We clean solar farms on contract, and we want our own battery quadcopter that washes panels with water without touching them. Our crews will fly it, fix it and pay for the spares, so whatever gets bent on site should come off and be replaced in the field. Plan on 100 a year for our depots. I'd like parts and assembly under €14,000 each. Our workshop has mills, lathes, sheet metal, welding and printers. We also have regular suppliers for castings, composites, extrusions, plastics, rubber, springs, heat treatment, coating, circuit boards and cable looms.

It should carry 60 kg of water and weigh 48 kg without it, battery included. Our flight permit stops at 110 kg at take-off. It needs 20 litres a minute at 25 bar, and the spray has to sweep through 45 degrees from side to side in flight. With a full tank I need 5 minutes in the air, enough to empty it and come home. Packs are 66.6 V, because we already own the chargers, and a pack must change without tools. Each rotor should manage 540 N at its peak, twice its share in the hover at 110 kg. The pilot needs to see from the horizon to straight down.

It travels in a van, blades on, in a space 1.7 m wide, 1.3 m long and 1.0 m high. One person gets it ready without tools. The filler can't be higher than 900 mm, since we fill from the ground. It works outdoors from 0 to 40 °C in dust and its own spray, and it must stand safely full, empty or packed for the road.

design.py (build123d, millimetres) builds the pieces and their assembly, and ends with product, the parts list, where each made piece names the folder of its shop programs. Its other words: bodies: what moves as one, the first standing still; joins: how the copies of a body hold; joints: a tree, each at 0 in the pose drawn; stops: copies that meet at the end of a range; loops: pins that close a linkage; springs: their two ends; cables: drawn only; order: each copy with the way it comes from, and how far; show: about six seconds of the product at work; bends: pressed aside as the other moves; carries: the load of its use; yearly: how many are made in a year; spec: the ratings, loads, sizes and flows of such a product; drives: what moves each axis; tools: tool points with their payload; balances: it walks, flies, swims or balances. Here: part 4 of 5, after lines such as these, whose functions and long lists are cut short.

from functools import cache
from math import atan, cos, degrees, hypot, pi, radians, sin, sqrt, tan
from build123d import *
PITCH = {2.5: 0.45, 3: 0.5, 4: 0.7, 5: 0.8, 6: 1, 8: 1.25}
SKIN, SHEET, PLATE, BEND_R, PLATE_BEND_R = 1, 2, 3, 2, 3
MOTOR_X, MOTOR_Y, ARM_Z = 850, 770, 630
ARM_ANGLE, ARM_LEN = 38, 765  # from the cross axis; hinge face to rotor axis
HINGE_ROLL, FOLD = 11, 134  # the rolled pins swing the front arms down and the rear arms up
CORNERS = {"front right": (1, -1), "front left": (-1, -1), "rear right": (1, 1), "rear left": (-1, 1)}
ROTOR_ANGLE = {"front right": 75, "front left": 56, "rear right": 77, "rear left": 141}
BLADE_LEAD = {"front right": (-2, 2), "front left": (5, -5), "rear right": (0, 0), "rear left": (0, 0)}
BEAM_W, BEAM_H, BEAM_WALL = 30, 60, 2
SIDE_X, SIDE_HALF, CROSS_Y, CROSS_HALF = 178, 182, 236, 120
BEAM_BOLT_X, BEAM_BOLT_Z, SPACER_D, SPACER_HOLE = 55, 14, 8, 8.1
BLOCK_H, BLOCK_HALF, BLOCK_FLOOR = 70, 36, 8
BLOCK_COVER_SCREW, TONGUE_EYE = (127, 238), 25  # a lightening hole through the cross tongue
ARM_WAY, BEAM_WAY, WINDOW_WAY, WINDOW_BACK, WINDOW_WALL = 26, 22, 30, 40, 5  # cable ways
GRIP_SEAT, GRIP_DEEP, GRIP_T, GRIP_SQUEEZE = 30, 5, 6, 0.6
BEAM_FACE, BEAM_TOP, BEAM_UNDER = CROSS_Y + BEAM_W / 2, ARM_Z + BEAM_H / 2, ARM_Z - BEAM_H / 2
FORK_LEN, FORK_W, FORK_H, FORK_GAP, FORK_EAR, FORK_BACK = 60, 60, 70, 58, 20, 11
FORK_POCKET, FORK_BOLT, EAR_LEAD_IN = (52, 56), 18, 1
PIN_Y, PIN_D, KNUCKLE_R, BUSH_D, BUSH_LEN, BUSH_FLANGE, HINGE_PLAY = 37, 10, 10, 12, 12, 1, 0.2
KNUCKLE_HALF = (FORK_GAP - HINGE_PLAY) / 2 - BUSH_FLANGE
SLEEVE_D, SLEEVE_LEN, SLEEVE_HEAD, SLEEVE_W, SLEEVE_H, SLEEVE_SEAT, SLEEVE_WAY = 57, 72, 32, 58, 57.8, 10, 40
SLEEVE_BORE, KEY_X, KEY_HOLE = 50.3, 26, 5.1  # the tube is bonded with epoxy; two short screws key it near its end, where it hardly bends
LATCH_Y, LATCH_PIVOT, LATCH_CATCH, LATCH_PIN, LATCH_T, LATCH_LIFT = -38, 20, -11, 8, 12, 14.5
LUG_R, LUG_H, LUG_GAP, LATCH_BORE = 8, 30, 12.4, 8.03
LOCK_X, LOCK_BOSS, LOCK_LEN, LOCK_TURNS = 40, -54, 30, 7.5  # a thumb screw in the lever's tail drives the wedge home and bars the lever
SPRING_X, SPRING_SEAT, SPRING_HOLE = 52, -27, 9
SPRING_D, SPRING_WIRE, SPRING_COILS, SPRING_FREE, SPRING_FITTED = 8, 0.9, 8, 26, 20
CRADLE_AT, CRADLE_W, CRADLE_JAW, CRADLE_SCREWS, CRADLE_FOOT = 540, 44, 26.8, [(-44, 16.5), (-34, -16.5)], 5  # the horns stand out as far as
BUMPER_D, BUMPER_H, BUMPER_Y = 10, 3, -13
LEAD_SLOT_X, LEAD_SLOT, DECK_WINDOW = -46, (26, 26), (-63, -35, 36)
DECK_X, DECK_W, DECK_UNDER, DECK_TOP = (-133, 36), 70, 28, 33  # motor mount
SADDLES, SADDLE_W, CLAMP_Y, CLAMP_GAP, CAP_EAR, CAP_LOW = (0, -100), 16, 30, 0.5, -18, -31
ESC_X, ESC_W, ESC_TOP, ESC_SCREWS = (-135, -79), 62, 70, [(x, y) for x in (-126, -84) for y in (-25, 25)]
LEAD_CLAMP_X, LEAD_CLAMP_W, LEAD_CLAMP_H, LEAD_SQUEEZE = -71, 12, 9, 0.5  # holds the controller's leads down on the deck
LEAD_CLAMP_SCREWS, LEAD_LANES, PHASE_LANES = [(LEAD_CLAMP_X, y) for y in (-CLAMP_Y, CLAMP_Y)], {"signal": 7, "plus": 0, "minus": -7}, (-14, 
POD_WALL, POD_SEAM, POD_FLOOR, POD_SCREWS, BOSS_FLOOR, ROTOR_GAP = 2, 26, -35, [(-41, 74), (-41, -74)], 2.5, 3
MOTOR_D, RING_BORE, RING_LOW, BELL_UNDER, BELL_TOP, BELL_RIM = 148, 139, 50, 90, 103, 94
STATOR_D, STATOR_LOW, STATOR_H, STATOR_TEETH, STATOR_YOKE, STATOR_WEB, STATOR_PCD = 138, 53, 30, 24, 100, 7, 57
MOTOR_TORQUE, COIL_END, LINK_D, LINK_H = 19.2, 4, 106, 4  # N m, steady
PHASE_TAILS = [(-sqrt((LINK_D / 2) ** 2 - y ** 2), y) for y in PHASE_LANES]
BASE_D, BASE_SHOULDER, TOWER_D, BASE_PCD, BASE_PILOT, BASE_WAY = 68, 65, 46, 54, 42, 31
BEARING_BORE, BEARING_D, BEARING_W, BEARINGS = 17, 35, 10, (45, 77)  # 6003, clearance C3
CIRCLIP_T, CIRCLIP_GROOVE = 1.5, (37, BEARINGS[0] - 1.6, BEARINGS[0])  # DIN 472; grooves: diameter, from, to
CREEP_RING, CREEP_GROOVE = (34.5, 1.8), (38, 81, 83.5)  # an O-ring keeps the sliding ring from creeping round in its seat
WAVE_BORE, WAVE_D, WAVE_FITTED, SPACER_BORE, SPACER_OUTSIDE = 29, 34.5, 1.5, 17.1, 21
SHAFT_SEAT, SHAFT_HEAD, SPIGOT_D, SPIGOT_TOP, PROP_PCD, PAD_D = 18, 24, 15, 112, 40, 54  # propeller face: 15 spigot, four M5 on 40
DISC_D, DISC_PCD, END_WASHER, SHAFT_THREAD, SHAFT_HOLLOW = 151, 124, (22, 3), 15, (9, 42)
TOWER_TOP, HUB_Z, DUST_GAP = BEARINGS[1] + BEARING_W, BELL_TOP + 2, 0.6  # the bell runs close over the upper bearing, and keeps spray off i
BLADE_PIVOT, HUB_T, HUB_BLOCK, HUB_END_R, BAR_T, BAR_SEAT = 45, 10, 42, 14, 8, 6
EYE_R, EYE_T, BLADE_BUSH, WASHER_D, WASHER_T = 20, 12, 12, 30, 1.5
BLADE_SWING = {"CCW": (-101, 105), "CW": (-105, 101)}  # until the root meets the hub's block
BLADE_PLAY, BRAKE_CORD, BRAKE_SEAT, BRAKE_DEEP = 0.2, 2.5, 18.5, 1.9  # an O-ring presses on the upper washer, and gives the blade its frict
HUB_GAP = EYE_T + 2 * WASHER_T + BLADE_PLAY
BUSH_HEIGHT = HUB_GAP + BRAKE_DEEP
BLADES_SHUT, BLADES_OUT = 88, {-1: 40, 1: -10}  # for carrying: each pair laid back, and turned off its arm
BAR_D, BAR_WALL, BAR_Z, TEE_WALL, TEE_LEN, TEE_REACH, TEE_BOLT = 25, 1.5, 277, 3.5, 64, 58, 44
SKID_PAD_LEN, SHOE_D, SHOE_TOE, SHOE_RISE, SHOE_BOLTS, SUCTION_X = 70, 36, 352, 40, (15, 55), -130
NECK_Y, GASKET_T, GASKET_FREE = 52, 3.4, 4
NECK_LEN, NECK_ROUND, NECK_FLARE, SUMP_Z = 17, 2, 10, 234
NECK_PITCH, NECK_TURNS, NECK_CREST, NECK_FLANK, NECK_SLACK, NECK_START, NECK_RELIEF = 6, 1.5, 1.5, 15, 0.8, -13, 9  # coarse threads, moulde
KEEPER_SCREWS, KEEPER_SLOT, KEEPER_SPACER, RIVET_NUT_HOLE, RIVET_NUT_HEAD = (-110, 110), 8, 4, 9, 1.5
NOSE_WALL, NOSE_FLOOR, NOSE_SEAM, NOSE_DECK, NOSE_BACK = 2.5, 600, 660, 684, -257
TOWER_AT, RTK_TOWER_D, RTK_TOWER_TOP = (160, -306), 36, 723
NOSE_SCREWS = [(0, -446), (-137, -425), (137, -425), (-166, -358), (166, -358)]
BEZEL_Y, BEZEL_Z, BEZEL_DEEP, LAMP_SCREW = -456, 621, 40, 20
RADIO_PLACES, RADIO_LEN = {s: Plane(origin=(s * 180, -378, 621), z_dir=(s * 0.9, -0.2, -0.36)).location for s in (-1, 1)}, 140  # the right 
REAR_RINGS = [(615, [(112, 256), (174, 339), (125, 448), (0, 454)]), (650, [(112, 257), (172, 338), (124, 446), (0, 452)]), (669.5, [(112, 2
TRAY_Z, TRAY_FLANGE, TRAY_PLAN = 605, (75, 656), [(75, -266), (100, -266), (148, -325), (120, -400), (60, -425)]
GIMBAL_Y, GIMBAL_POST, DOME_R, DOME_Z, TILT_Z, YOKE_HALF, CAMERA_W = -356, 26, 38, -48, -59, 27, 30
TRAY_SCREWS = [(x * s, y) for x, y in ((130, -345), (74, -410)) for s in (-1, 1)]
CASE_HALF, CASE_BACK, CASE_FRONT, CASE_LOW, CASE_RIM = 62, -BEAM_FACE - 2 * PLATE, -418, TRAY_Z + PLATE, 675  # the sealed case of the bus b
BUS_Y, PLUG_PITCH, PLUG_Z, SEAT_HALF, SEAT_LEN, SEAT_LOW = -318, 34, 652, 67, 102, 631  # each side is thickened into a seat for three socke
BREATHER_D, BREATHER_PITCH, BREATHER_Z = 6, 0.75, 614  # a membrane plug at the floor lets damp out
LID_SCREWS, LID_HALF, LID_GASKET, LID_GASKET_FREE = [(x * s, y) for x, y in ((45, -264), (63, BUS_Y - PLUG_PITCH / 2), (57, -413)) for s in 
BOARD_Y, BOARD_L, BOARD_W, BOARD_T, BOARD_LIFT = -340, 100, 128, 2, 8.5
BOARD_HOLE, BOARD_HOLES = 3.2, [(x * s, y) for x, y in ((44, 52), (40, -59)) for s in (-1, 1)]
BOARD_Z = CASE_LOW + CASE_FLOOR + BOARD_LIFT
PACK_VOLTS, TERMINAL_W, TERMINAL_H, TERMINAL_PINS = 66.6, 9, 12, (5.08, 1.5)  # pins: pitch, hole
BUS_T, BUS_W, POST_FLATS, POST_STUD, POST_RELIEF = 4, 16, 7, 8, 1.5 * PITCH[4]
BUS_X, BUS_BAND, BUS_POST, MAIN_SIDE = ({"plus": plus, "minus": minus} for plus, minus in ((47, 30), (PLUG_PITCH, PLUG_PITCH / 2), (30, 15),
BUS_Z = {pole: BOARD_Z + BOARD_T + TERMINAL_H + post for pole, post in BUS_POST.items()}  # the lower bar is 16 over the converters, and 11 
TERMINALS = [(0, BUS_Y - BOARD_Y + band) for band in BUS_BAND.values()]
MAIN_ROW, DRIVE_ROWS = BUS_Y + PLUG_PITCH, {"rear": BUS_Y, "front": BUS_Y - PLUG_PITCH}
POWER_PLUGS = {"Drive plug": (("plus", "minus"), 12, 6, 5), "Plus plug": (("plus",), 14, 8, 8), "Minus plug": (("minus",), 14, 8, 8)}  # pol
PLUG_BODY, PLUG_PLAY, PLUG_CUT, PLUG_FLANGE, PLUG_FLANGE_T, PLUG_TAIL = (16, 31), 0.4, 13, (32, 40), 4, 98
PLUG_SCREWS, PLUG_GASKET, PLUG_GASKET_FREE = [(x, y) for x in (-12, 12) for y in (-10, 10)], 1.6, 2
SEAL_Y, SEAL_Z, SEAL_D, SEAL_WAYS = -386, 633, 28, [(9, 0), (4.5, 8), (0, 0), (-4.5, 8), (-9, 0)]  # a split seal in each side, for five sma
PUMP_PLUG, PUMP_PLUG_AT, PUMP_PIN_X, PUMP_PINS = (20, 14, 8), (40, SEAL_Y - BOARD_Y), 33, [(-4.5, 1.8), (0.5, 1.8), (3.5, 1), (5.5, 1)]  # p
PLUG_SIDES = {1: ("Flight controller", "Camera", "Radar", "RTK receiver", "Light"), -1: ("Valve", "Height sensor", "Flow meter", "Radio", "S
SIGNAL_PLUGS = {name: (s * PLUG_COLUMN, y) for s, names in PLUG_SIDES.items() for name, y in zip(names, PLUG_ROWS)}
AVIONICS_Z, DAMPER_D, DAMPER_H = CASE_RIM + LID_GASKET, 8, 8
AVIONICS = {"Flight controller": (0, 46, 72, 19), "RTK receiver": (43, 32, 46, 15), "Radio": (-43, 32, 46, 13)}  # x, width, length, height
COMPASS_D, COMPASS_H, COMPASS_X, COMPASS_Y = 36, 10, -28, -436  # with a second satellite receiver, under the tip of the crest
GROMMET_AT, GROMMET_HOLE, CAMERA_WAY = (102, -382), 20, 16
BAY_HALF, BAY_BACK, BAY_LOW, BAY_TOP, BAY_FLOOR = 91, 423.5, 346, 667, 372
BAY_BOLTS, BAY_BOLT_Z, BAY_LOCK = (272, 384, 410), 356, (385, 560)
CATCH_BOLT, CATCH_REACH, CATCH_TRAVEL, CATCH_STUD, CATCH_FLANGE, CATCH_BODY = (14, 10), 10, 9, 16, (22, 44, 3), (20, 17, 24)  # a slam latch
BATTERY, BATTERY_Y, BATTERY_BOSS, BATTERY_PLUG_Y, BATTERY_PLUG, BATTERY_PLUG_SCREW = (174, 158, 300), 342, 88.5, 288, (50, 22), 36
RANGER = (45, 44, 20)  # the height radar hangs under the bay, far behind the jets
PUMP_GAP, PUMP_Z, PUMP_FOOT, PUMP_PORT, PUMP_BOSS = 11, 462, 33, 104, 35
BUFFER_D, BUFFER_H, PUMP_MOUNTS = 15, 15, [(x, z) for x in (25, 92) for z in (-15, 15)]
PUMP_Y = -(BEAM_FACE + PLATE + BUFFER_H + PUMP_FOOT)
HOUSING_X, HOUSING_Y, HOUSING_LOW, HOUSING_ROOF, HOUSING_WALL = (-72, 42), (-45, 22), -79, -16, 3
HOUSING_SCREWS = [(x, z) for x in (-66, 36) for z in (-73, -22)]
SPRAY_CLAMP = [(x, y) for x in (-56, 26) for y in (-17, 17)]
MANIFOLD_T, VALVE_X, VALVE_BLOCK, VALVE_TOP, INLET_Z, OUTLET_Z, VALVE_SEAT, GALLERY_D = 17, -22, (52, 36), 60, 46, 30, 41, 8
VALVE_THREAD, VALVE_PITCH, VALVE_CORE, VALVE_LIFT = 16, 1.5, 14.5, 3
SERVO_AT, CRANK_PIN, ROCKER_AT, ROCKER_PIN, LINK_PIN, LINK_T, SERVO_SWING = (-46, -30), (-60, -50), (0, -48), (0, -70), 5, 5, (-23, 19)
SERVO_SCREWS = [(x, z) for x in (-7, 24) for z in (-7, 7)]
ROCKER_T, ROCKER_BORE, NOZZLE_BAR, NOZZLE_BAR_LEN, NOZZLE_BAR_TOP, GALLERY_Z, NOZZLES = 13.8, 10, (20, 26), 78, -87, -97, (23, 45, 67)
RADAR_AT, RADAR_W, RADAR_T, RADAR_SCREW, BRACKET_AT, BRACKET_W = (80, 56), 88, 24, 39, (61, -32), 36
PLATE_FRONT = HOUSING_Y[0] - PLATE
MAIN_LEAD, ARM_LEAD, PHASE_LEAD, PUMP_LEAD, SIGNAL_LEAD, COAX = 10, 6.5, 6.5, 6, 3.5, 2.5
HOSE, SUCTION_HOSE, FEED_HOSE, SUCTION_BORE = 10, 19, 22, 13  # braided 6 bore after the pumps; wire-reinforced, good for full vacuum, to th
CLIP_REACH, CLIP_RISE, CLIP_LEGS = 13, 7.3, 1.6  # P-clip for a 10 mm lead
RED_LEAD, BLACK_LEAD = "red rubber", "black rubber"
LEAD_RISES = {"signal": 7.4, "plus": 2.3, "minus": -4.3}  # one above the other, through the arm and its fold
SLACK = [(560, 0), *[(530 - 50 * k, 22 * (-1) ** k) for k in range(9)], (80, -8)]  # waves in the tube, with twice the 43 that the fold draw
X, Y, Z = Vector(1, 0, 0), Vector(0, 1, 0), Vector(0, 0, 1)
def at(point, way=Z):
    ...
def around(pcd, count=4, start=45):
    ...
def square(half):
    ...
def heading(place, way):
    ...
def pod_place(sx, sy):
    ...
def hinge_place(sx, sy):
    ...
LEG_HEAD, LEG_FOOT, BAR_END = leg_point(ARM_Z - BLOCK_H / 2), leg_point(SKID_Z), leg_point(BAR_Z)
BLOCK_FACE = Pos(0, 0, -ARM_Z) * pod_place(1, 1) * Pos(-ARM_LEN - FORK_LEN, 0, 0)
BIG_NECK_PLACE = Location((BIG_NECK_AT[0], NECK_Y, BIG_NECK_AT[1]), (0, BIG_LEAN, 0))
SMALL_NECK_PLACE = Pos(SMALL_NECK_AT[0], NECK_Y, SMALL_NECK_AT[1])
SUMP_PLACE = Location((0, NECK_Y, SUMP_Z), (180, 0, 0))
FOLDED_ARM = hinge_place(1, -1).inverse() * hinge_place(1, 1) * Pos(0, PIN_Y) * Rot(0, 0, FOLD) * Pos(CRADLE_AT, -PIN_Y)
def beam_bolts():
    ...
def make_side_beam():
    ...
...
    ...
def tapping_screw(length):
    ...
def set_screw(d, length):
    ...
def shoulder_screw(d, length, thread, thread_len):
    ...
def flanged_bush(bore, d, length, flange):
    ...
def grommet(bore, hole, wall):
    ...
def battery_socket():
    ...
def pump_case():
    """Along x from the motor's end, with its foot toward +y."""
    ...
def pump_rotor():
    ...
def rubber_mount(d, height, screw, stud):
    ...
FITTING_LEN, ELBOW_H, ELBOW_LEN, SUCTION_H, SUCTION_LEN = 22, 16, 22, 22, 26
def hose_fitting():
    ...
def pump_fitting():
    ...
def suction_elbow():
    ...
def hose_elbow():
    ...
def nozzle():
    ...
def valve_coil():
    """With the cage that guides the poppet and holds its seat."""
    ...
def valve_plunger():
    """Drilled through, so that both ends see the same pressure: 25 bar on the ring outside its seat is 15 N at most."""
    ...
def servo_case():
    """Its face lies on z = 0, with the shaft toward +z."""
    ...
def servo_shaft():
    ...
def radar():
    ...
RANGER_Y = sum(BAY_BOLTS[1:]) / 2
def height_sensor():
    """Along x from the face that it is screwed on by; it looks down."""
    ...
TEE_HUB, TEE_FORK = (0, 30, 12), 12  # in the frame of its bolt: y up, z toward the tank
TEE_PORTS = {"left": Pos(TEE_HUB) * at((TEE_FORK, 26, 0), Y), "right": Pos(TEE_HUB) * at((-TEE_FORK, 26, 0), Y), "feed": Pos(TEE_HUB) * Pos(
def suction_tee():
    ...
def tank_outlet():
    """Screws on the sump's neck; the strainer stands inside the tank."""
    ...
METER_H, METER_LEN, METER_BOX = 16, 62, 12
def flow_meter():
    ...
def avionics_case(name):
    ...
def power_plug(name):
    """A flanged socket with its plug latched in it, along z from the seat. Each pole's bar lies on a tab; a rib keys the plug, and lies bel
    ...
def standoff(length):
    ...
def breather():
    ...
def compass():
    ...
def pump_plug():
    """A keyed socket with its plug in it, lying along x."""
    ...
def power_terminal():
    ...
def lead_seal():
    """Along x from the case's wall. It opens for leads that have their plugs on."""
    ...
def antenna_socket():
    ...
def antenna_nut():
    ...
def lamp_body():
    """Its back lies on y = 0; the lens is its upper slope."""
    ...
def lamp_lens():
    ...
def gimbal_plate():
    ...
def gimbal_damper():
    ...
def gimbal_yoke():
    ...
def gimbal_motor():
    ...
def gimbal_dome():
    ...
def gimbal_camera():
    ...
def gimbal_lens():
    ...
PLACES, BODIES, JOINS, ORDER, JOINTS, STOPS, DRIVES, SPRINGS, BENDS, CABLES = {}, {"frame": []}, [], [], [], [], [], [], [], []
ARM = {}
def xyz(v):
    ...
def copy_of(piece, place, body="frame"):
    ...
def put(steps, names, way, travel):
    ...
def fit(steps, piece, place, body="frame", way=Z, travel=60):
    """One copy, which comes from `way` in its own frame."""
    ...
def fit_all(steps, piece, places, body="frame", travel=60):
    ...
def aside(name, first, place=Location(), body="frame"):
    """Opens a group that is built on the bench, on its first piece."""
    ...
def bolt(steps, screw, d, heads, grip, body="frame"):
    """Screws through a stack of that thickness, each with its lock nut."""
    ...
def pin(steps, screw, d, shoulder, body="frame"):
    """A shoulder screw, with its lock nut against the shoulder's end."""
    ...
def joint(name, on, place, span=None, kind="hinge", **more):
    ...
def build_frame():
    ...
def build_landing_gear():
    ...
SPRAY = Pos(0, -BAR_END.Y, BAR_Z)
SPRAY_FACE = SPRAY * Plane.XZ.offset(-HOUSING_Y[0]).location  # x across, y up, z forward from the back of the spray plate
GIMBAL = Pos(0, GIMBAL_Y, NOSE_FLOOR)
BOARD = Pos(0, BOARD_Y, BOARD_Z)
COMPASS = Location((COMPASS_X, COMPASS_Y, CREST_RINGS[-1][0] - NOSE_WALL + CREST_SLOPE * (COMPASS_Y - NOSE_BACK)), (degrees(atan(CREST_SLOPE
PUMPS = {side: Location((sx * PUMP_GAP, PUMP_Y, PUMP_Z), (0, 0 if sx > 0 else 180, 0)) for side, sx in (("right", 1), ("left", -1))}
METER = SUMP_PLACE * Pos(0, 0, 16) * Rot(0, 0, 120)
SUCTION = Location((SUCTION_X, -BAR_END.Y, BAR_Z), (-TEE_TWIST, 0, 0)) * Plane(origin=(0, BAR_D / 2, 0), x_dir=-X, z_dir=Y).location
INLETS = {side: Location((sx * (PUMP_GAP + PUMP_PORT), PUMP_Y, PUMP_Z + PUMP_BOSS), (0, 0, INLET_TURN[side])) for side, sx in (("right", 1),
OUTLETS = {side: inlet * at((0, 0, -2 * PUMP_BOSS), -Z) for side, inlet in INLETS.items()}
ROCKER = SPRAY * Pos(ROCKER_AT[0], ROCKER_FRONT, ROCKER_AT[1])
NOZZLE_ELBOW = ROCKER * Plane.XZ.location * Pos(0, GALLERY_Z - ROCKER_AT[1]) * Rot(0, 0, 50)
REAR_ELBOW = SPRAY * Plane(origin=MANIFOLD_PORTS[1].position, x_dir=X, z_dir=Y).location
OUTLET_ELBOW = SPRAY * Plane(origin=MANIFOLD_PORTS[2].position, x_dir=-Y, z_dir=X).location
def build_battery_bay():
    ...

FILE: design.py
def build_avionics():
    steps, top = aside("board", "Power board", BOARD), BOARD * Pos(0, 0, BOARD_T)
    for piece, places in (("Pump plug", [Location((s * PUMP_PLUG_AT[0], PUMP_PLUG_AT[1]), (0, 0, 90 - 90 * s)) for s in (1, -1)]), ("Power terminal", [Pos(place) for place in TERMINALS])):
        JOINS.extend([name, "Power board-1", "solder"] for name in fit_all(steps, piece, [top * place for place in places], travel=20))

    steps = aside("power case", "Power case")
    put(steps, ["@board"], Z, 50)
    fit_all(steps, "Button screw M3x8", [top * Pos(x, y) for x, y in BOARD_HOLES], travel=50)
    for piece, place in power_sockets():
        fit(steps, "Socket gasket", place * Pos(0, 0, PLUG_GASKET - PLUG_GASKET_FREE), travel=10)
        fit(steps, piece, place, travel=55)
        fit_all(steps, "Button screw M3x10", [place * Pos(x, y, PLUG_GASKET + PLUG_FLANGE_T) for x, y in PLUG_SCREWS], travel=40)
    for pole in BUS_POST:
        fit(steps, pole.title() + " standoff", top * Pos(0, BUS_Y - BOARD_Y + BUS_BAND[pole], TERMINAL_H), travel=55)
    for pole in reversed(BUS_POST):
        bar = Pos(0, BUS_Y, BUS_Z[pole])
        fit(steps, pole.title() + " bar", bar, travel=35)
        for d, length, (x, y) in bus_screws(pole):
            fit(steps, f"Button screw M{d}x{length}", bar * Pos(x, y, BUS_T), travel=40)
    fit(steps, "Breather", at((0, CASE_FRONT, BREATHER_Z), -Y), travel=15)
    for s in (1, -1):
        seal = fit(steps, "Lead seal", Location((s * CASE_HALF, SEAL_Y, SEAL_Z), (0, 0, 90 - 90 * s)), way=X, travel=15)
        JOINS.append([seal, "Power case-1", "press"])

    fit(ORDER, "Pump plate", Plane.XZ.offset(BEAM_FACE).location, travel=30)
    fit(ORDER, "Avionics tray", Location(), way=-Y, travel=30)
    put(ORDER, ["@power case"], Z, 60)
    fit_all(ORDER, "Button screw M5x45", [at((x, BEAM_W - BEAM_FACE, z), Y) for x, z in beam_bolts()])
    fit_all(ORDER, "Button screw M4x10", [at((x, y, TRAY_Z), -Z) for x, y in LID_SCREWS[-2:]], travel=20)
    fit(ORDER, "Lid gasket", Pos(0, 0, AVIONICS_Z - LID_GASKET_FREE), travel=20)

    deck = Pos(0, 0, AVIONICS_Z)
    controller = deck * Pos(0, BOARD_Y, SHEET + DAMPER_H)
    steps = aside("flight controller", "Flight controller", controller)
    fit_all(steps, "Controller damper", [controller * at((x, y, 0), -Z) for x, y in unit_screws("Flight controller")], travel=15)
    steps = aside("avionics", "Avionics deck", deck)
    put(steps, ["@flight controller"], Z, 20)
    for name in ("RTK receiver", "Radio"):
        fit(steps, name, deck * Pos(AVIONICS[name][0], BOARD_Y, SHEET), travel=20)
    fit_all(steps, "Button screw M3x6", [deck * at((x, y, 0), -Z) for x, y in avionics_screws()], travel=20)  # set in thread sealant
    put(ORDER, ["@avionics"], Z, 30)
    fit_all(ORDER, "Button screw M3x10", [deck * Pos(x, y, SHEET) for x, y in LID_SCREWS], travel=20)


def build_nose():
    steps = aside("nose shell", "Nose shell")
    unit = [copy_of(piece, GIMBAL) for piece in ("Gimbal plate", "Gimbal yoke", "Gimbal dome")]
    unit += [copy_of("Gimbal damper", GIMBAL * Pos(x, y, -9.5)) for x, y in square(GIMBAL_POST)]
    unit += [copy_of("Gimbal motor", GIMBAL * at((s * (YOKE_HALF - 5), 0, TILT_Z), s * X)) for s in (1, -1)]
    unit += [copy_of("Gimbal camera", GIMBAL * Pos(0, 0, TILT_Z), "camera tilt"), copy_of("Gimbal lens", GIMBAL * at((0, -15.5, TILT_Z), -Y), "camera tilt")]
    put(steps, unit, -Z, 30)
    joint("camera tilt", "frame", GIMBAL * at((0, 0, TILT_Z), X), [-15, 90])
    DRIVES.append({"joint": "camera tilt", "by": ["Gimbal motor-1", "Gimbal camera-1"], "rated": 0.02, "peak": 0.04, "speed": 60})
    fit_all(steps, "Button screw M2.5x8", [GIMBAL * Pos(x, y, NOSE_WALL) for x, y in square(GIMBAL_POST)], travel=70)
    bezel = Pos(0, BEZEL_Y, BEZEL_Z)
    fit(steps, "Lamp bezel", bezel, way=-Y, travel=40)
    put(steps, [copy_of(piece, bezel * Pos(0, -NOSE_WALL, 0)) for piece in ("Landing light", "Landing light lens")], -Y, 50)
    fit_all(steps, "Cap screw M3x10", [bezel * at((s * LAMP_SCREW, NOSE_WALL, 0), Y) for s in (-1, 1)], travel=20)
    for s in (-1, 1):
        fit(steps, "Grommet", Pos(s * GROMMET_AT[0], GROMMET_AT[1], NOSE_FLOOR), way=-Z, travel=20)
        fit(steps, "Antenna socket", RADIO_PLACES[s], way=-Z, travel=28)
        fit(steps, "Antenna nut", RADIO_PLACES[s], travel=20)
    put(ORDER, ["@nose shell"], -Z, 90)
    bolt(ORDER, "Button screw M4x16", 4, [at((x, y, NOSE_FLOOR), -Z) for x, y in TRAY_SCREWS], TRAY_Z + PLATE - NOSE_FLOOR)


def build_pumps():
    for side, pump in PUMPS.items():
        steps = aside(side + " pump", "Pump case", pump)
        steps[0]["put"].append(copy_of("Pump rotor", pump, side + " pump"))
        joint(side + " pump", "frame", pump * at((0, 0, 0), X))
        DRIVES.append({"joint": side + " pump", "by": steps[0]["put"], "rated": 1.6, "peak": 2.5, "speed": 18000})
        fit(steps, "Suction elbow", INLETS[side], travel=20)
        fit(steps, "Pump fitting", OUTLETS[side], travel=20)
        feet = [pump * at((x, PUMP_FOOT, z), Y) for x, z in PUMP_MOUNTS]
        fit_all(steps, "Rubber mount", feet, travel=20)
        put(ORDER, [f"@{side} pump"], -Z, 60)
        fit_all(ORDER, "Button screw M4x8", [foot * Pos(0, 0, BUFFER_H + PLATE) for foot in feet], travel=20)


def build_spray_unit():
    face, front, link_z = SPRAY_FACE, SPRAY_FACE * Pos(0, 0, PLATE), PLATE + 1 + ROCKER_T
    crank_angle, link_angle = (degrees(atan((b[1] - a[1]) / (b[0] - a[0]))) for a, b in ((SERVO_AT, CRANK_PIN), (CRANK_PIN, ROCKER_PIN)))
    crank = face * Pos(SERVO_AT) * Rot(0, 0, crank_angle + 180)
    steps = aside("spray plate", "Spray plate", face)
    put(steps, [copy_of("Servo case", face * Pos(SERVO_AT)), copy_of("Servo shaft", crank, "nozzle servo")], Y, 30)
    fit_all(steps, "Button screw M2.5x8", [front * Pos(SERVO_AT) * Pos(x, y) for x, y in SERVO_SCREWS], travel=20)
    fit(steps, "Radar", front * Pos(RADAR_AT), travel=20)
    bolt(steps, "Button screw M4x20", 4, [front * Pos(RADAR_AT) * Pos(x, y, 12) for x, y in square(RADAR_SCREW)], 12 + PLATE)
    fit(steps, "Servo crank", crank * Pos(0, 0, link_z - CRANK_T), "nozzle servo", travel=30)
    fit(steps, "Set screw M3x5", crank * at((0, 7.5, link_z - CRANK_T / 2), Y), "nozzle servo", travel=10)
    bar = aside("nozzle bar", "Nozzle bar", ROCKER, "nozzle swing")
    for y, way in ((0, -Y), (ROCKER_T, Y)):
        JOINS.append([fit(bar, "Swing bush", ROCKER * at((0, y, 0), way), "nozzle swing", travel=10), "Nozzle bar-1", "press"])
    fit_all(bar, "Nozzle", [ROCKER * at((0, y, NOZZLE_BAR_TOP - ROCKER_AT[1] - NOZZLE_BAR[1]), -Z) for y in NOZZLES], "nozzle swing", 20)
    fit(bar, "Nozzle elbow", NOZZLE_ELBOW, "nozzle swing", travel=20)
    ORDER.insert(-1, ORDER.pop())
    put(steps, ["@nozzle bar"], -Y, 90)
    fit(steps, "Swing pivot", front * Pos(ROCKER_AT), travel=40)
    fit(steps, "Lock nut M6", face * at((*ROCKER_AT, 0), -Z), travel=14)
    fit(steps, "Swing link", face * Pos(*CRANK_PIN, link_z + 0.5) * Rot(0, 0, link_angle), "swing link", travel=20)
    for point, body in ((CRANK_PIN, "nozzle servo"), (ROCKER_PIN, "nozzle swing")):
        fit(steps, "Link pin", face * Pos(*point, link_z), body, travel=20)
    joint("nozzle servo", "frame", face * Pos(SERVO_AT), list(SERVO_SWING))
    joint("swing link", "nozzle servo", face * Pos(*CRANK_PIN, link_z))
    joint("nozzle swing", "frame", face * Pos(ROCKER_AT))
    DRIVES.append({"joint": "nozzle servo", "by": ["Servo case-1", "Servo shaft-1"], "rated": 1.1, "peak": 3.2, "speed": 300})

    steps = aside("manifold", "Manifold", SPRAY)
    valve = SPRAY * Pos(VALVE_X, 0, VALVE_TOP)
    put(steps, [copy_of("Valve coil", valve), copy_of("Valve plunger", valve, "spray valve")], Z, 30)
    joint("spray valve", "frame", valve, [0, VALVE_LIFT], "slide")
    DRIVES.append({"joint": "spray valve", "by": ["Valve coil-1", "Valve plunger-1"], "rated": 20, "peak": 30, "speed": 100})
    fit(steps, "Hose fitting", SPRAY * MANIFOLD_PORTS[0], travel=20)
    fit_all(steps, "Hose elbow", [REAR_ELBOW, OUTLET_ELBOW], travel=20)

    put(ORDER, ["@manifold"], Z, 30)
    fit(ORDER, "Servo housing", SPRAY, way=-Z, travel=30)
    fit_all(ORDER, "Button screw M4x25", [SPRAY * at((x, y, HOUSING_ROOF), -Z) for x, y in SPRAY_CLAMP], travel=28)
    JOINS.extend([piece, "Crossbar-1", "clamp"] for piece in ("Manifold-1", "Servo housing-1"))
    put(ORDER, ["@spray plate"], -Y, 90)
    fit_all(ORDER, "Tapping screw 3.5x13", [front * Pos(x, y) for x, y in HOUSING_SCREWS], travel=30)
    fit(ORDER, "Suction tee", SUCTION, travel=30)
    bolt(ORDER, "Button screw M4x45", 4, [SUCTION * Pos(0, 0, 12)], 12 + BAR_D)


def build_tank():
    for s in (1, -1):
        JOINS.append([fit(ORDER, "Tank pad", Pos(s * SIDE_X, 0, BEAM_TOP), travel=20), f"Side beam-{1 if s > 0 else 2}", "glue"])
    fit(ORDER, "Tank", Location(), travel=460)
    for s in (1, -1):
        keeper = Location((0, 0, BEAM_UNDER - RIVET_NUT_HEAD - KEEPER_SPACER - PLATE), (0, 0, 0 if s > 0 else 180))
        fit_all(ORDER, "Keeper spacer", [keeper * at((SIDE_X, y, PLATE + KEEPER_SPACER), -Z) for y in KEEPER_SCREWS], travel=20)
        fit(ORDER, "Tank keeper", keeper, way=X, travel=60)
        fit_all(ORDER, "Button screw M6x25", [keeper * at((SIDE_X, y, 0), -Z) for y in KEEPER_SCREWS], travel=30)
    fit(ORDER, "Tank outlet", SUMP_PLACE)
    ORDER[-1].update(lead=NECK_PITCH, at=xyz(SUMP_PLACE.position))
    fit(ORDER, "Flow meter", METER, travel=20)
    for size, neck in (("Large", BIG_NECK_PLACE), ("Small", SMALL_NECK_PLACE)):
        cap = size.lower() + " cap"
        steps = aside(cap, size + " cap", neck, cap)
        gasket = fit(steps, size + " gasket", neck * Pos(0, 0, GASKET_T - GASKET_FREE), cap, -Z, 30)
        if size == "Small":
            fit(steps, "Vent valve", neck * Pos(0, 0, GASKET_T), cap, -Z, 25)
        ORDER.append({"put": ["@" + cap], "from": xyz(heading(neck, Z)), "travel": 3 * NECK_PITCH, "lead": NECK_PITCH, "at": xyz(neck.position)})
        joint(cap, "frame", neck, [0, 3 * 360], "screw", pitch=NECK_PITCH, comes_out=True)


def build_motor(corner, pod, arm, rotor):
    """The motor on its mount, with its controller, as a group."""
    steps = aside(corner + " bell", "Motor bell", pod * Rot(0, 0, spin(corner)), rotor)
    bell, spun = steps[0]["put"][0], pod * Rot(0, 0, spin(corner))
    shaft = fit(steps, "Motor shaft", spun, rotor, travel=70)
    ring = fit(steps, "Magnet ring", spun, rotor, -Z, 60)
    JOINS.extend([[shaft, bell, "press"], [ring, bell, "glue"]])
    lower, upper = ([copy_of("Bearing outer ring", pod * Pos(0, 0, z), arm), copy_of("Bearing inner ring", pod * Pos(0, 0, z), rotor)] for z in BEARINGS)
    put(steps, upper, -Z, 50)  # pressed on by its inner ring
    steps = aside(corner + " motor", "Motor base", pod, arm)
    put(steps, lower, -Z, 30)  # pressed in by its outer ring, with retaining compound; its inner ring is backed from below as the shaft goes in
    fit(steps, "Circlip", pod * Pos(0, 0, BEARINGS[0] - CIRCLIP_T), arm, -Z, 20)
    JOINS.extend([[lower[0], steps[0]["put"][0], "press"], [lower[1], shaft, "press"], [upper[1], shaft, "press"]])
    fit(steps, "Bearing spacer", pod * Pos(0, 0, BEARINGS[0] + BEARING_W), rotor, travel=40)
    fit(steps, "Wave spring", pod * Pos(0, 0, BEARINGS[1] - WAVE_FITTED), arm, travel=20)
    fit(steps, "Creep ring", pod * Pos(0, 0, sum(CREEP_GROOVE[1:]) / 2), arm, travel=20)
    stator = copy_of("Stator", pod, arm)
    put(steps, [stator, copy_of("Windings", pod, arm)], Z, 45)
    fit_all(steps, "Cap screw M4x16", [pod * Pos(x, y, BASE_SHOULDER + STATOR_WEB) for x, y in around(STATOR_PCD)], arm, 45)
    put(steps, [f"@{corner} bell"], Z, 60)
    end = pod * at((0, 0, BEARINGS[0]), -Z)
    fit(steps, "End washer", end, rotor, travel=20)
    fit(steps, "Button screw M6x16", end * Pos(0, 0, END_WASHER[1]), rotor, travel=30)
    mount = fit(steps, "Motor mount", pod, arm, -Z, 20)
    fit_all(steps, "Cap screw M6x16", [pod * at((x, y, DECK_UNDER), -Z) for x, y in around(BASE_PCD)], arm, 50)
    put(steps, [copy_of(piece, pod, arm) for piece in ("Speed controller", "Arm light")], Z, 50)
    fit(steps, "Lead clamp", pod * Pos(LEAD_CLAMP_X, 0, DECK_TOP), arm, -Y, 80)
    fit_all(steps, "Cap screw M4x12", [pod * at((x, y, DECK_UNDER), -Z) for x, y in (*ESC_SCREWS, *LEAD_CLAMP_SCREWS)], arm, 45)
    joint(rotor, arm, pod * Pos(0, 0, STATOR_LOW))
    DRIVES.append({"joint": rotor, "by": [stator, ring], "rated": MOTOR_TORQUE, "peak": 34.6, "speed": 2494 * 6})
    return mount


def spin(corner):
    return ROTOR_ANGLE[corner] - pod_place(*CORNERS[corner]).orientation.Z


def build_propeller(corner, spun, rotor):
    sx, sy = CORNERS[corner]
    hub, hand = spun * Pos(0, 0, HUB_Z), "CCW" if sx == sy else "CW"
    steps = aside(corner + " propeller", "Prop hub", hub, rotor)
    pivots = [hub * Rot(0, 0, turn) * Pos(BLADE_PIVOT, 0, HUB_T) for turn in (0, 180)]
    for k, pivot in enumerate(pivots):
        body, lead = f"{corner} blade {k + 1}", BLADE_LEAD[corner][k]
        fit(steps, "Blade bush", pivot, rotor, travel=40)
        fit(steps, "Blade washer", pivot, rotor, travel=40)
        blade = fit(steps, "Blade " + hand, pivot * Location((0, 0, WASHER_T + EYE_T / 2), (0, 0, lead)), body, travel=45)
        upper = fit(steps, "Blade washer", pivot * Pos(0, 0, WASHER_T + EYE_T), rotor, travel=30)
        fit(steps, "Friction ring", pivot * Pos(0, 0, (HUB_GAP - BLADE_PLAY + BUSH_HEIGHT) / 2), rotor, travel=20)
        joint(body, rotor, pivot, [end - lead for end in BLADE_SWING[hand]], holds_by=[upper, blade])
    fit(steps, "Hub bar", hub * Pos(0, 0, HUB_T + HUB_GAP), rotor, travel=30)
    fit_all(steps, "Button screw M8x30", [pivot * Pos(0, 0, HUB_GAP + BAR_SEAT) for pivot in pivots], rotor, 40)
    put(ORDER, [f"@{corner} propeller"], Z, 30)
    fit_all(ORDER, "Button screw M5x40", [hub * Pos(x, y, HUB_T + HUB_GAP + BAR_SEAT) for x, y in around(PROP_PCD)], rotor)


def build_arm(corner):
    sx, sy = CORNERS[corner]
    pod, hinge, arm, rotor, latch = pod_place(sx, sy), hinge_place(sx, sy), corner + " fold", corner + " rotor", corner + " latch"
    up = 1 if heading(hinge, Z).Z > 0 else -1
    joint(arm, "frame", hinge * Pos(0, PIN_Y), [0, FOLD])
    fold = JOINTS[-1]
    fit(ORDER, "Lead grip", pod * Plane(origin=(-ARM_LEN - FORK_LEN - GRIP_DEEP, 0, 0), x_dir=Z, z_dir=X).location, travel=20)
    fork = fit(ORDER, "Hinge fork", hinge, way=X, travel=30)
    fit_all(ORDER, "Cap screw M6x20", [hinge * at((FORK_BACK - FORK_LEN, y, z), X) for y, z in square(FORK_BOLT)], travel=95)
    mount = build_motor(corner, pod, arm, rotor)

    steps = aside(corner + " arm", "Arm sleeve", hinge, arm)
    sleeve = steps[0]["put"][0]
    for s in (-1, 1):
        JOINS.append([fit(steps, "Hinge bush", hinge * at((0, PIN_Y, s * KNUCKLE_HALF), s * Z), arm, travel=15), sleeve, "press"])
    tube = fit(steps, "Arm tube right" if sx > 0 else "Arm tube left", pod, arm, X, 75)
    JOINS.append([tube, sleeve, "glue"])
    fit_all(steps, "Button screw M5x6", [hinge * at((KEY_X, 0, s * SLEEVE_H / 2), s * Z) for s in (-1, 1)], arm, 15)
    fit(steps, "Sleeve grommet", hinge * at((0, 0, 0), X), arm, -Z, 30)
    put(steps, [f"@{corner} motor"], Z, 40)
    for x in SADDLES:
        JOINS.append([fit(steps, "Clamp cap", pod * Pos(x, 0, 0), arm, -Z, 30), tube, "clamp"])
        fit_all(steps, "Cap screw M5x30", [pod * at((x, y, CAP_EAR), -Z) for y in (-CLAMP_Y, CLAMP_Y)], arm, 45)
    JOINS.append([mount, tube, "clamp"])
    fit(steps, "Pod tub", pod, arm, -Z, 70)
    fit_all(steps, "Button screw M4x8", [pod * at((x, 0, POD_FLOOR), -Z) for x in SADDLES], arm, 20)
    fit(steps, "Pod shroud", pod, arm, travel=95)
    fit_all(steps, "Tapping screw 3.5x9.5", [pod * Pos(x, y, POD_SEAM + BOSS_FLOOR) for x, y in POD_SCREWS], arm, 35)
    spun = pod * Rot(0, 0, spin(corner))
    fit(steps, "Motor disc", spun * Pos(0, 0, BELL_TOP), rotor, travel=20)
    fit_all(steps, "Button screw M3x8", [spun * Pos(x, y, BELL_TOP + SKIN) for x, y in around(DISC_PCD, start=0)], rotor, 20)
    seat = hinge * at((SPRING_X, SPRING_SEAT, 0), -Y)
    spring = fit(steps, "Latch spring", seat, arm, travel=20)
    lever = fit(steps, "Latch lever", hinge, latch, -Y, 30)
    pin(steps, "Latch pin", 6, hinge * at((LATCH_PIVOT, LATCH_Y, -up * LUG_H / 2), up * Z), arm)
    lock, knob = corner + " lock", hinge * at((LOCK_X, SPRING_SEAT - LOCK_LEN, 0), -Y)
    screw = fit(steps, "Lock screw", knob, lock, travel=35)

    put(ORDER, [f"@{corner} arm"], heading(hinge, X), 40)
    pin(ORDER, "Hinge pin", 8, hinge * at((0, PIN_Y, -up * FORK_H / 2), up * Z))
    catch = pin(ORDER, "Latch pin", 6, hinge * at((LATCH_CATCH, LATCH_Y, -up * LUG_H / 2), up * Z))
    SPRINGS.append({"copy": spring, "from": [arm, xyz(seat.position)], "to": [latch, xyz((seat * Pos(0, 0, SPRING_FITTED)).position)]})
    joint(latch, arm, hinge * Pos(LATCH_PIVOT, LATCH_Y), [0, LATCH_LIFT], after={lock: 360 * LOCK_TURNS})
    joint(lock, latch, knob, [0, 360 * (SPRING_SEAT - LOCK_BOSS + 1) / PITCH[6]], "screw", pitch=PITCH[6], comes_out=True)
    STOPS.append({"joint": lock, "at": 0, "between": [screw, sleeve]})
    fold["holds_by"] = [lever, catch]

    cradle = fit(ORDER, ("Clip cradle " if sy > 0 else "Cradle ") + corner.split()[1], hinge, way=sx * Z, travel=30)
    fit_all(ORDER, "Button screw M4x12", [hinge * at((x, y, sx * (FORK_H / 2 + CRADLE_FOOT)), sx * Z) for x, y in CRADLE_SCREWS], travel=70)
    bumpers = []
    for jaw in (1, -1) if sy > 0 else (1,):  # a rear arm lies on its cradle; a front arm hangs between two jaws
        pad = FOLDED_ARM * at((0, BUMPER_Y, jaw * CRADLE_JAW), jaw * Z)
        (x, y, z), (a, b, c) = pad.position, heading(pad, Z)
        bumpers.append(fit(ORDER, "Bumper", hinge * at((x, y, sx * z), (a, b, sx * c)), way=-Z, travel=15))
        JOINS.append([bumpers[-1], cradle, "glue"])
    ARM[corner] = {"fold": fold, "tube": tube, "cradle": cradle, "bumpers": bumpers, "fork": fork, "sleeve": sleeve}
    build_propeller(corner, spun, rotor)


def close_up():
    steps = aside("nose cover", "Nose cover")
    for name in [fit(steps, "RTK antenna", Pos(s * TOWER_AT[0], TOWER_AT[1], RTK_TOWER_TOP - NOSE_WALL), way=-Z, travel=70) for s in (-1, 1)]:
        JOINS.append([name, "Nose cover-1", "glue"])
    JOINS.append([fit(steps, "Compass", COMPASS, way=-Z, travel=60), "Nose cover-1", "glue"])
    put(ORDER, ["@nose cover"], Z, 100)
    fit_all(ORDER, "Tapping screw 3.5x13", [Pos(x, y, NOSE_SEAM + BOSS_FLOOR) for x, y in NOSE_SCREWS])
    fit(ORDER, "Radio antenna", RADIO_PLACES[-1] * Pos(0, 0, 2), travel=20)
    fit(ORDER, "Rear cover", Location(), travel=100)
    fit_all(ORDER, "Button screw M4x12", [Pos(s * BLOCK_COVER_SCREW[0], BLOCK_COVER_SCREW[1], REAR_RINGS[-1][0]) for s in (-1, 1)], travel=20)
    fit(ORDER, "Battery", Pos(0, BATTERY_Y, BAY_FLOOR), travel=320)
    ORDER[-1]["aside"] = {"Battery latch bolt-1": [CATCH_TRAVEL, 0, 0]}


def folded_blades(corner):
    """The rotor's angle and its blades' when they are laid back, and turned off the arm."""
    sx, sy = CORNERS[corner]
    first, second = BLADE_LEAD[corner]
    return {f"{corner} rotor": round((90 + sx * BLADES_OUT[sy] - spin(corner)) % 360), f"{corner} blade 1": BLADES_SHUT - first, f"{corner} blade 2": -BLADES_SHUT - second}


def unlatched(corner):
    return {corner + " lock": 360 * LOCK_TURNS, corner + " latch": LATCH_LIFT}


def set_folds():
    """The rear arm of a side is folded first, then the front arm under it, each with its blades laid back."""
    for side in ("right", "left"):
        front, rear = "front " + side, "rear " + side
        ARM[rear]["fold"]["after"] = {**folded_blades(rear), front + " rotor": round((90 - spin(front)) % 180), **unlatched(rear)}
        ARM[front]["fold"]["after"] = {**folded_blades(rear), **folded_blades(front), **unlatched(rear), rear + " fold": FOLD, **unlatched(front)}
        for corner, other in ((front, rear), (rear, front)):
            STOPS.append({"joint": corner + " fold", "at": 0, "between": [ARM[corner]["sleeve"], ARM[corner]["fork"]]})
            STOPS.append({"joint": corner + " fold", "at": FOLD, "between": [ARM[corner]["tube"], ARM[other]["cradle"]]})
            BENDS.extend([bumper, ARM[corner]["tube"]] for bumper in ARM[other]["bumpers"])

# ---------------------------------------------------------------- leads and hoses
def lay(d, finish, *runs):
    """A lead through its corners, each rounded to 3.3 diameters. A run is a body, a place, and corners in that place."""
    bends = [(body, (place * Pos(point)).position) for body, place, points in runs for point in points]
    ways = [(b - a).normalized() for (_, a), (_, b) in zip(bends, bends[1:])]
    through = [(*bends[0], ways[0])]
    for (body, corner), u, v in zip(bends[1:], ways, ways[1:]):
        half = radians(u.get_angle(v)) / 2
        reach = max(3.3 * d * tan(half), 1)
        through.append((body, corner - u * reach, u))
        if half > 0.4:
            through.append((body, corner + (v - u).normalized() * reach * tan(half / 2), (u + v).normalized()))
        through.append((body, corner + v * reach, v))
    through.append((*bends[-1], ways[-1]))
    apart = [through[0], *[b for a, b in zip(through, through[1:]) if (b[1] - a[1]).length > 0.1]]
    CABLES.append({"d": d, "finish": finish, "through": [[body, xyz(point), xyz(way)] for body, point, way in apart]})


def fixed(*points, sx=1, sy=1):
    return "frame", Location(), [(sx * x, sy * y, z) for x, y, z in points]


def in_block(x, y, rise):
    """A point of the rear right corner block: x along the arm from the fork's face, y toward the window."""
    point = (BLOCK_FACE * Pos(x, y)).position
    return point.X, point.Y, ARM_Z + rise


def window_line(lane, rise, beam_lane):
    """Where a lead from the side beam turns toward the window, and a point of the window."""
    mouth = in_block(lane - WINDOW_BACK, BLOCK_HALF + 8, rise)
    x = SIDE_X + beam_lane
    return (x, mouth[1] - (x - mouth[0]) / tan(radians(ARM_ANGLE)), mouth[2]), mouth


def past(mouth, y):
    """Where a lead that leaves the front right window straight on reaches y."""
    return mouth[0] + (mouth[1] + y) * tan(radians(ARM_ANGLE)), y, mouth[2]


CONTROLLER_Z, CONTROLLER_BACK = AVIONICS_Z + SHEET + DAMPER_H, BOARD_Y + AVIONICS["Flight controller"][2] / 2


def wire_arm(corner):
    """Across the fold the three leads run in one braided sleeve."""
    sx, sy = CORNERS[corner]
    arm, pod, hinge = corner + " fold", pod_place(sx, sy), hinge_place(sx, sy)
    up = 1 if heading(hinge, Z).Z > 0 else -1
    for x, y in PHASE_TAILS:
        lay(PHASE_LEAD, BLACK_LEAD, (arm, pod, [(ESC_X[1], y, DECK_TOP + PHASE_LEAD / 2), (x - 2.5, y, DECK_TOP + PHASE_LEAD / 2)]))
    for kind, d, finish in (("signal", SIGNAL_LEAD, BLACK_LEAD), ("plus", ARM_LEAD, RED_LEAD), ("minus", ARM_LEAD, BLACK_LEAD)):
        side, rise, deck, down = LEAD_LANES[kind], LEAD_RISES[kind], DECK_TOP + d / 2, DECK_WINDOW[1] - 5.5
        runs = [(arm, pod, [(ESC_X[1], side, deck), (down, side, deck), (down, side, -7), (-110, side, -7), (-150, side, rise)]),
                (arm, hinge, [*[(x, y, up * rise) for x, y in SLACK], (KEY_X, 8, up * rise)])]
        if sy < 0:
            mouth = in_block(9 - WINDOW_BACK, BLOCK_HALF + 8, rise)
            runs.append(fixed(in_block(FORK_BACK + 14, 0, rise), in_block(9 - WINDOW_BACK, 0, rise), sx=sx, sy=-1))
        else:
            turn, mouth = window_line(2, rise, 3.6)
            runs += [fixed(in_block(FORK_BACK + 14, 0, rise), (turn[0], in_block(0, 0, 0)[1] - (in_block(0, 0, 0)[0] - turn[0]) * tan(radians(ARM_ANGLE)), turn[2]), sx=sx),
                     fixed(turn, sx=sx, sy=-1)]
        if kind == "signal":
            port, z = 16 if sy > 0 else 9, CONTROLLER_Z + (5 if sy > 0 else 11)
            runs.append(fixed((mouth[0], -mouth[1], mouth[2]), (137 - 4 * sy, -286 + 2 * sy, 668), (112, -286, z), (port, -286, z), (port, CONTROLLER_BACK, z), sx=sx))
        else:
            y, z = DRIVE_ROWS[corner.split()[0]], BUS_Z[kind] - POWER_PLUGS["Drive plug"][2] / 2
            runs.append(fixed(past(mouth, -285), (128 if sy > 0 else 142, y, z), (PLUG_TAIL, y, z), sx=sx))
        lay(d, finish, *runs)


def seal_way(name):
    """The side on which a small lead leaves the case, and the y and z of its hole."""
    s = 1 if name in PLUG_SIDES[1] else -1
    y, z = SEAL_WAYS[PLUG_SIDES[s].index(name)]
    return s, SEAL_Y + y, SEAL_Z + z


def from_plug(name, reach, *points):
    """Up from its plug on the board and out through the seal, as far as reach from the middle."""
    (x, y), (s, hole_y, hole_z) = SIGNAL_PLUGS[name], seal_way(name)
    return fixed((x, BOARD_Y + y, BOARD_Z + BOARD_T), (x, BOARD_Y + y, hole_z), (s * 44, hole_y, hole_z), (s * reach, hole_y, hole_z), *points)


def wire_frame():
    socket_z, bar_y = BAY_FLOOR - 22, -BAR_END.Y
    (gx, gy), clip = GROMMET_AT, (BAY_HALF + CLIP_RISE, BAY_BOLTS[0] + CLIP_REACH)
    for sx, finish in ((1, RED_LEAD), (-1, BLACK_LEAD)):
        behind, (turn, mouth) = in_block(-7 - WINDOW_BACK, BLOCK_HALF + 54, 0), window_line(-7, 0, -4.8)
        lay(MAIN_LEAD, finish, fixed((14, BATTERY_PLUG_Y, socket_z), (14, BATTERY_PLUG_Y, socket_z - 35), (*clip, socket_z - 35), (*clip, 400), (*behind[:2], 520), behind, turn, sx=sx),
            fixed(turn, sx=sx, sy=-1), fixed(past(mouth, -262), (119, MAIN_ROW, PLUG_Z - 7.5), (PLUG_TAIL, MAIN_ROW, PLUG_Z - 7.5), sx=sx))
        z = BOARD_Z + BOARD_T + PUMP_PLUG[2] / 2
        lay(PUMP_LEAD, BLACK_LEAD, fixed((PUMP_PLUG_AT[0] + PUMP_PLUG[0] / 2, SEAL_Y, z), (gx - 1.5, SEAL_Y, z), (gx - 1.5, SEAL_Y, 560), (44, PUMP_Y, 530), (44, PUMP_Y, PUMP_Z + 26), sx=sx))
        x, width, length, height = AVIONICS["RTK receiver"]
        top, y = AVIONICS_Z + SHEET + height, BOARD_Y + 5 + 3 * sx
        lay(COAX, BLACK_LEAD, fixed((sx * TOWER_AT[0], TOWER_AT[1], RTK_TOWER_TOP - NOSE_WALL - 50), (sx * TOWER_AT[0], TOWER_AT[1], 658), (sx * 152, y, 666), (sx * 116, y, 682),
                                    (sx * 90, y, top + 16), (x, y, top + 16), (x, y, top)))
    z, y = CONTROLLER_Z + AVIONICS["Flight controller"][3], BOARD_Y + 16  # the RTK receiver and the compass each have their own lead to the flight controller
    lay(COAX, BLACK_LEAD, fixed((x, y, top), (x, y, z + 9), (10, y, z + 9), (10, y, z)))
    lay(COAX, BLACK_LEAD, fixed((COMPASS_X + 12, COMPASS_Y + 13.5, z - 7), (COMPASS_X + 12, BOARD_Y - AVIONICS["Flight controller"][2] / 2, z - 7)))
    x, width, length, height = AVIONICS["Radio"]
    y, z = BOARD_Y - length / 2, AVIONICS_Z + 9
    for s, ahead in ((-1, 12), (1, 22)):
        lay(COAX, BLACK_LEAD, ("frame", RADIO_PLACES[s], [(0, 0, -18), (0, 0, -40)]), fixed((s * 100, y - ahead, z - 2), (x - 8 + 3 * s, y - ahead, z - 2), (x - 8 + 3 * s, y, z - 2)))

    behind, (turn, mouth) = in_block(-4 - WINDOW_BACK, BLOCK_HALF + 70, 7.5), window_line(-4, 7.5, -1.5)  # through the side beams: the pack's report, and the height radar
    window, z = (*mouth[:2], ARM_Z + 10.5), CONTROLLER_Z + 8
    lay(SIGNAL_LEAD, BLACK_LEAD, fixed((0, BATTERY_PLUG_Y + 6, socket_z), (0, BATTERY_PLUG_Y + 6, socket_z - 44), (clip[0], clip[1] + 9, socket_z - 44), (clip[0], clip[1] + 9, 400), (*behind[:2], 530), behind, turn),
        fixed(turn, window, sy=-1), fixed((128, -274, ARM_Z + 30), (104, -274, z), (0, -274, z), (0, CONTROLLER_BACK, z)))
    x, y = BAY_HALF - 2 * SHEET - RANGER[0] / 2, RANGER_Y - RANGER[1] / 2
    lay(SIGNAL_LEAD, BLACK_LEAD, from_plug("Height sensor", 108, (-108, -366, 677), (-108, -290, 677), (-128, -274, ARM_Z + 30)), fixed(window, turn, sx=-1, sy=-1),
        fixed(turn, behind, (*behind[:2], 530), (clip[0], y - 28, 400), (clip[0], y - 28, 328), (x, y - 28, 328), (x, y - 28, BAY_BOLT_Z), (x, y, BAY_BOLT_Z), sx=-1))

    for name, reach, y, z in (("Flight controller", 82, -392, CONTROLLER_Z + 10), ("RTK receiver", 88, -398, AVIONICS_Z + 10), ("Radio", 82, -398, AVIONICS_Z + 10)):  # over the lid's edge
        x, length, s = 0.8 * AVIONICS[name][0], AVIONICS[name][2], seal_way(name)[0]
        lay(SIGNAL_LEAD, BLACK_LEAD, from_plug(name, reach, (s * reach, y, z), (x, y, z), (x, BOARD_Y - length / 2, z)))
    lay(SIGNAL_LEAD, BLACK_LEAD, from_plug("Light", 84, (84, -428, BEZEL_Z + 8), (0, -428, BEZEL_Z), (0, BEZEL_Y - NOSE_WALL, BEZEL_Z)))
    z = TRAY_Z + PLATE - SIGNAL_LEAD / 2
    lay(SIGNAL_LEAD, BLACK_LEAD, from_plug("Camera", 77, (77, -381, z), (0, GIMBAL_Y, z), (0, GIMBAL_Y, NOSE_FLOOR - 25)))
    for name, dx, dy, *way in (
            ("Radar", 4, 0, (160, -290, 520), (148, -296, 420), (182, bar_y - 22, 345), (RADAR_AT[0], bar_y - 18, BAR_Z + RADAR_AT[1]), (RADAR_AT[0], bar_y + PLATE_FRONT, BAR_Z + RADAR_AT[1])),
            ("Valve", -2, 4.5, (-96, -330, 560), (0, -285, 530), (0, -285, 425), (VALVE_X, bar_y, 390), (VALVE_X, bar_y, BAR_Z + VALVE_TOP + 27)),
            ("Servo", 4.5, -2.5, (-160, -280, 490), (-161, -270, 440), (-100, bar_y + 24, 325), (-80, bar_y + 37, 222), (10, bar_y + 37, 222), (10, bar_y - 26, 222), (-25, bar_y - 26, 222),
             (-25, bar_y - 26, BAR_Z + SERVO_AT[1] - 10.5)),
            ("Flow meter", 3.5, 2.5, (-168, -280, 515), (-168, -266, 440), (-150, -225, 320), (-140, -90, 190), (-16, 23, 165), (-16, 23, SUMP_Z - 16 - METER_H - METER_BOX))):
        s, hole_y, hole_z = seal_way(name)
        x, y = s * (gx + dx), gy + dy
        lay(SIGNAL_LEAD, BLACK_LEAD, from_plug(name, 76, (x, y, hole_z), (x, y, 565), *way))


def lay_hoses():
    def mouth(place, lead, body="frame"):
        return body, place, [(0, 0, 0), (0, 0, lead)]

    def into(place, lead, body="frame"):
        return body, place, [(0, 0, lead), (0, 0, 0)]

    tee = {name: SUCTION * port for name, port in TEE_PORTS.items()}
    inlet = {side: place * at((SUCTION_LEN, 0, SUCTION_H), X) for side, place in INLETS.items()}
    outlet = {side: place * Pos(0, 0, FITTING_LEN) for side, place in OUTLETS.items()}
    spout, y, z = at((ELBOW_LEN, 0, ELBOW_H), X), -232, 420  # the right suction hose crosses between the pump plate and the tank
    lay(FEED_HOSE, BLACK_LEAD, mouth(METER * at((METER_LEN, 0, METER_H), X), 130), into(tee["feed"], 40))
    lay(SUCTION_HOSE, BLACK_LEAD, mouth(tee["left"], 18), fixed((-153, -220, z)), into(inlet["left"], 64.5))
    lay(SUCTION_HOSE, BLACK_LEAD, mouth(tee["right"], 12), fixed((SUCTION_X + TEE_FORK, y, z), (30, y, z)), into(inlet["right"], 55))
    lay(HOSE, BLACK_LEAD, mouth(outlet["left"], 24), into(SPRAY * MANIFOLD_PORTS[0] * Pos(0, 0, FITTING_LEN), 32))
    lay(HOSE, BLACK_LEAD, mouth(outlet["right"], 20), into(REAR_ELBOW * spout, 100))
    lay(HOSE, "#b9b6ac plastic", mouth(OUTLET_ELBOW * spout, 62), into(NOZZLE_ELBOW * spout, 24, "nozzle swing"))


build_frame()
build_landing_gear()
build_battery_bay()
build_avionics()
build_nose()
build_pumps()
build_spray_unit()
build_tank()
for corner_name in CORNERS:
    build_arm(corner_name)
    wire_arm(corner_name)
close_up()
set_folds()
wire_frame()
lay_hoses()


def copies(name, part):
    return [place * part for place in PLACES[name]]


if __name__ == "__main__":
    assembly = Compound(children=[
        *copies("Cross beam", make_cross_beam()),  # Cross beam
        *copies("Corner block B", make_corner_block_b()),  # Corner block B
        *copies("Corner block A", make_corner_block_a()),  # Corner block A
        *copies("Side beam", make_side_beam()),  # Side beam
        *copies("Lead grip", make_lead_grip()),  # Lead grip
        *copies("Leg frame", make_leg_frame()),  # Leg frame
        *copies("Skid shoe", make_skid_shoe()),  # Skid shoe
        *copies("Skid pad", make_skid_pad()),  # Skid pad
        *copies("Leg socket", make_leg_socket()),  # Leg socket
        *copies("Tee half B", make_tee_half_b()),  # Tee half B
        *copies("Tee half A", make_tee_half_a()),  # Tee half A
        *copies("Crossbar", make_crossbar()),  # Crossbar
        *copies("Battery bay", make_battery_bay()),  # Battery bay
        *copies("Battery guide", make_battery_guide()),  # Battery guide
        *copies("Battery floor", make_battery_floor()),  # Battery floor
        *copies("Pump plate", make_pump_plate()),  # Pump plate
        *copies("Avionics tray", make_avionics_tray()),  # Avionics tray
        *copies("Power case", make_power_case()),  # Power case
        *copies("Power board", make_power_board()),  # Power board
        *copies("Socket gasket", make_socket_gasket()),  # Socket gasket
        *copies("Minus bar", make_minus_bar()),  # Minus bar
        *copies("Plus bar", make_plus_bar()),  # Plus bar
        *copies("Lid gasket", make_lid_gasket()),  # Lid gasket
        *copies("Avionics deck", make_avionics_deck()),  # Avionics deck
        *copies("Nose shell", make_nose_shell()),  # Nose shell
        *copies("Lamp bezel", make_lamp_bezel()),  # Lamp bezel
        *copies("Spray plate", make_spray_plate()),  # Spray plate
        *copies("Servo crank", make_servo_crank()),  # Servo crank
        *copies("Nozzle bar", make_nozzle_bar()),  # Nozzle bar
        *copies("Swing link", make_swing_link()),  # Swing link
        *copies("Manifold", make_manifold()),  # Manifold
        *copies("Servo housing", make_servo_housing()),  # Servo housing
        *copies("Tank pad", make_tank_pad()),  # Tank pad
        *copies("Tank", make_tank()),  # Tank
        *copies("Tank keeper", make_tank_keeper()),  # Tank keeper
        *copies("Large gasket", make_large_gasket()),  # Large gasket
        *copies("Large cap", make_large_cap()),  # Large cap
        *copies("Small gasket", make_small_gasket()),  # Small gasket
        *copies("Small cap", make_small_cap()),  # Small cap
        *copies("Hinge fork", make_hinge_fork()),  # Hinge fork
        *copies("Motor bell", make_motor_bell()),  # Motor bell
        *copies("Motor shaft", make_motor_shaft()),  # Motor shaft
        *copies("Motor base", make_motor_base()),  # Motor base
        *copies("Bearing spacer", make_bearing_spacer()),  # Bearing spacer
        *copies("End washer", make_end_washer()),  # End washer
        *copies("Motor mount", make_motor_mount()),  # Motor mount
        *copies("Arm sleeve", make_arm_sleeve()),  # Arm sleeve
        *copies("Arm tube right", make_arm_tube_right()),  # Arm tube right
        *copies("Clamp cap", make_clamp_cap()),  # Clamp cap
        *copies("Lead clamp", make_lead_clamp()),  # Lead clamp
        *copies("Pod tub", make_pod_tub()),  # Pod tub
        *copies("Pod shroud", make_pod_shroud()),  # Pod shroud
        *copies("Motor disc", make_motor_disc()),  # Motor disc
        *copies("Latch spring", make_latch_spring()),  # Latch spring
        *copies("Latch lever", make_latch_lever()),  # Latch lever
        *copies("Cradle right", make_cradle_right()),  # Cradle right
        *copies("Prop hub", make_prop_hub()),  # Prop hub
        *copies("Blade bush", make_blade_bush()),  # Blade bush
        *copies("Blade washer", make_blade_washer()),  # Blade washer
        *copies("Hub bar", make_hub_bar()),  # Hub bar
        *copies("Arm tube left", make_arm_tube_left()),  # Arm tube left
        *copies("Cradle left", make_cradle_left()),  # Cradle left
        *copies("Clip cradle right", make_clip_cradle_right()),  # Clip cradle right
        *copies("Clip cradle left", make_clip_cradle_left()),  # Clip cradle left
        *copies("Nose cover", make_nose_cover()),  # Nose cover
        *copies("Rear cover", make_rear_cover()),  # Rear cover
        *copies("Blade CW", blade_cw()),  # Blade CW
        *copies("Blade CCW", blade_ccw()),  # Blade CCW
        *copies("Battery socket", battery_socket()),  # Battery socket
        *copies("Drive plug", power_plug("Drive plug")),  # Drive plug
        *copies("Plus plug", power_plug("Plus plug")),  # Plus plug
        *copies("Minus plug", power_plug("Minus plug")),  # Minus plug
        *copies("Plus standoff", standoff(BUS_POST["plus"])),  # Plus standoff
        *copies("Minus standoff", standoff(BUS_POST["minus"])),  # Minus standoff
        *copies("Breather", breather()),  # Breather
        *copies("Compass", compass()),  # Compass
        *copies("Pump plug", pump_plug()),  # Pump plug
        *copies("Power terminal", power_terminal()),  # Power terminal
        *copies("Lead seal", lead_seal()),  # Lead seal
        *copies("Flight controller", avionics_case("Flight controller")),  # Flight controller
        *copies("RTK receiver", avionics_case("RTK receiver")),  # RTK receiver
        *copies("Radio", avionics_case("Radio")),  # Radio
        *copies("Gimbal plate", gimbal_plate()),  # Gimbal plate
        *copies("Gimbal yoke", gimbal_yoke()),  # Gimbal yoke
        *copies("Gimbal dome", gimbal_dome()),  # Gimbal dome
        *copies("Gimbal damper", gimbal_damper()),  # Gimbal damper
        *copies("Gimbal motor", gimbal_motor()),  # Gimbal motor
        *copies("Gimbal camera", gimbal_camera()),  # Gimbal camera
        *copies("Gimbal lens", gimbal_lens()),  # Gimbal lens
        *copies("Landing light", lamp_body()),  # Landing light
        *copies("Landing light lens", lamp_lens()),  # Landing light lens
        *copies("Grommet", grommet(15, GROMMET_HOLE, NOSE_WALL)),  # Grommet
        *copies("Window grommet", grommet(27, WINDOW_WAY, WINDOW_WALL)),  # Window grommet
        *copies("Beam spacer", washer(5.3, SPACER_D, BEAM_W - BEAM_WALL)),  # Beam spacer
        *copies("Keeper spacer", washer(6.4, 12, KEEPER_SPACER)),  # Keeper spacer
        *copies("Antenna socket", antenna_socket()),  # Antenna socket
        *copies("Antenna nut", antenna_nut()),  # Antenna nut
        *copies("Pump case", pump_case()),  # Pump case
        *copies("Pump rotor", pump_rotor()),  # Pump rotor
        *copies("Suction elbow", suction_elbow()),  # Suction elbow
        *copies("Pump fitting", pump_fitting()),  # Pump fitting
        *copies("Hose fitting", hose_fitting()),  # Hose fitting
        *copies("Rubber mount", rubber_mount(BUFFER_D, BUFFER_H, 4, 10)),  # Rubber mount
        *copies("Controller damper", rubber_mount(DAMPER_D, DAMPER_H, 3, 5)),  # Controller damper
        *copies("Servo case", servo_case()),  # Servo case
        *copies("Servo shaft", servo_shaft()),  # Servo shaft
        *copies("Height sensor", height_sensor()),  # Height sensor
        *copies("Radar", radar()),  # Radar
        *copies("Set screw M3x5", set_screw(3, 5)),  # Set screw M3x5
        *copies("Swing bush", flanged_bush(8, ROCKER_BORE, 5.5, 15)),  # Swing bush
        *copies("Nozzle", nozzle()),  # Nozzle
        *copies("Hose elbow", hose_elbow()),  # Hose elbow
        *copies("Nozzle elbow", hose_elbow()),  # Nozzle elbow
        *copies("Swing pivot", shoulder_screw(8, 16, 6, 11)),  # Swing pivot
        *copies("Link pin", shoulder_screw(LINK_PIN, LINK_T + 1, 4, 8)),  # Link pin
        *copies("Valve coil", valve_coil()),  # Valve coil
        *copies("Valve plunger", valve_plunger()),  # Valve plunger
        *copies("Tapping screw 3.5x13", tapping_screw(13)),  # Tapping screw 3.5x13
        *copies("Tapping screw 3.5x9.5", tapping_screw(9.5)),  # Tapping screw 3.5x9.5
        *copies("Suction tee", suction_tee()),  # Suction tee
        *copies("Tank outlet", tank_outlet()),  # Tank outlet
        *copies("Flow meter", flow_meter()),  # Flow meter
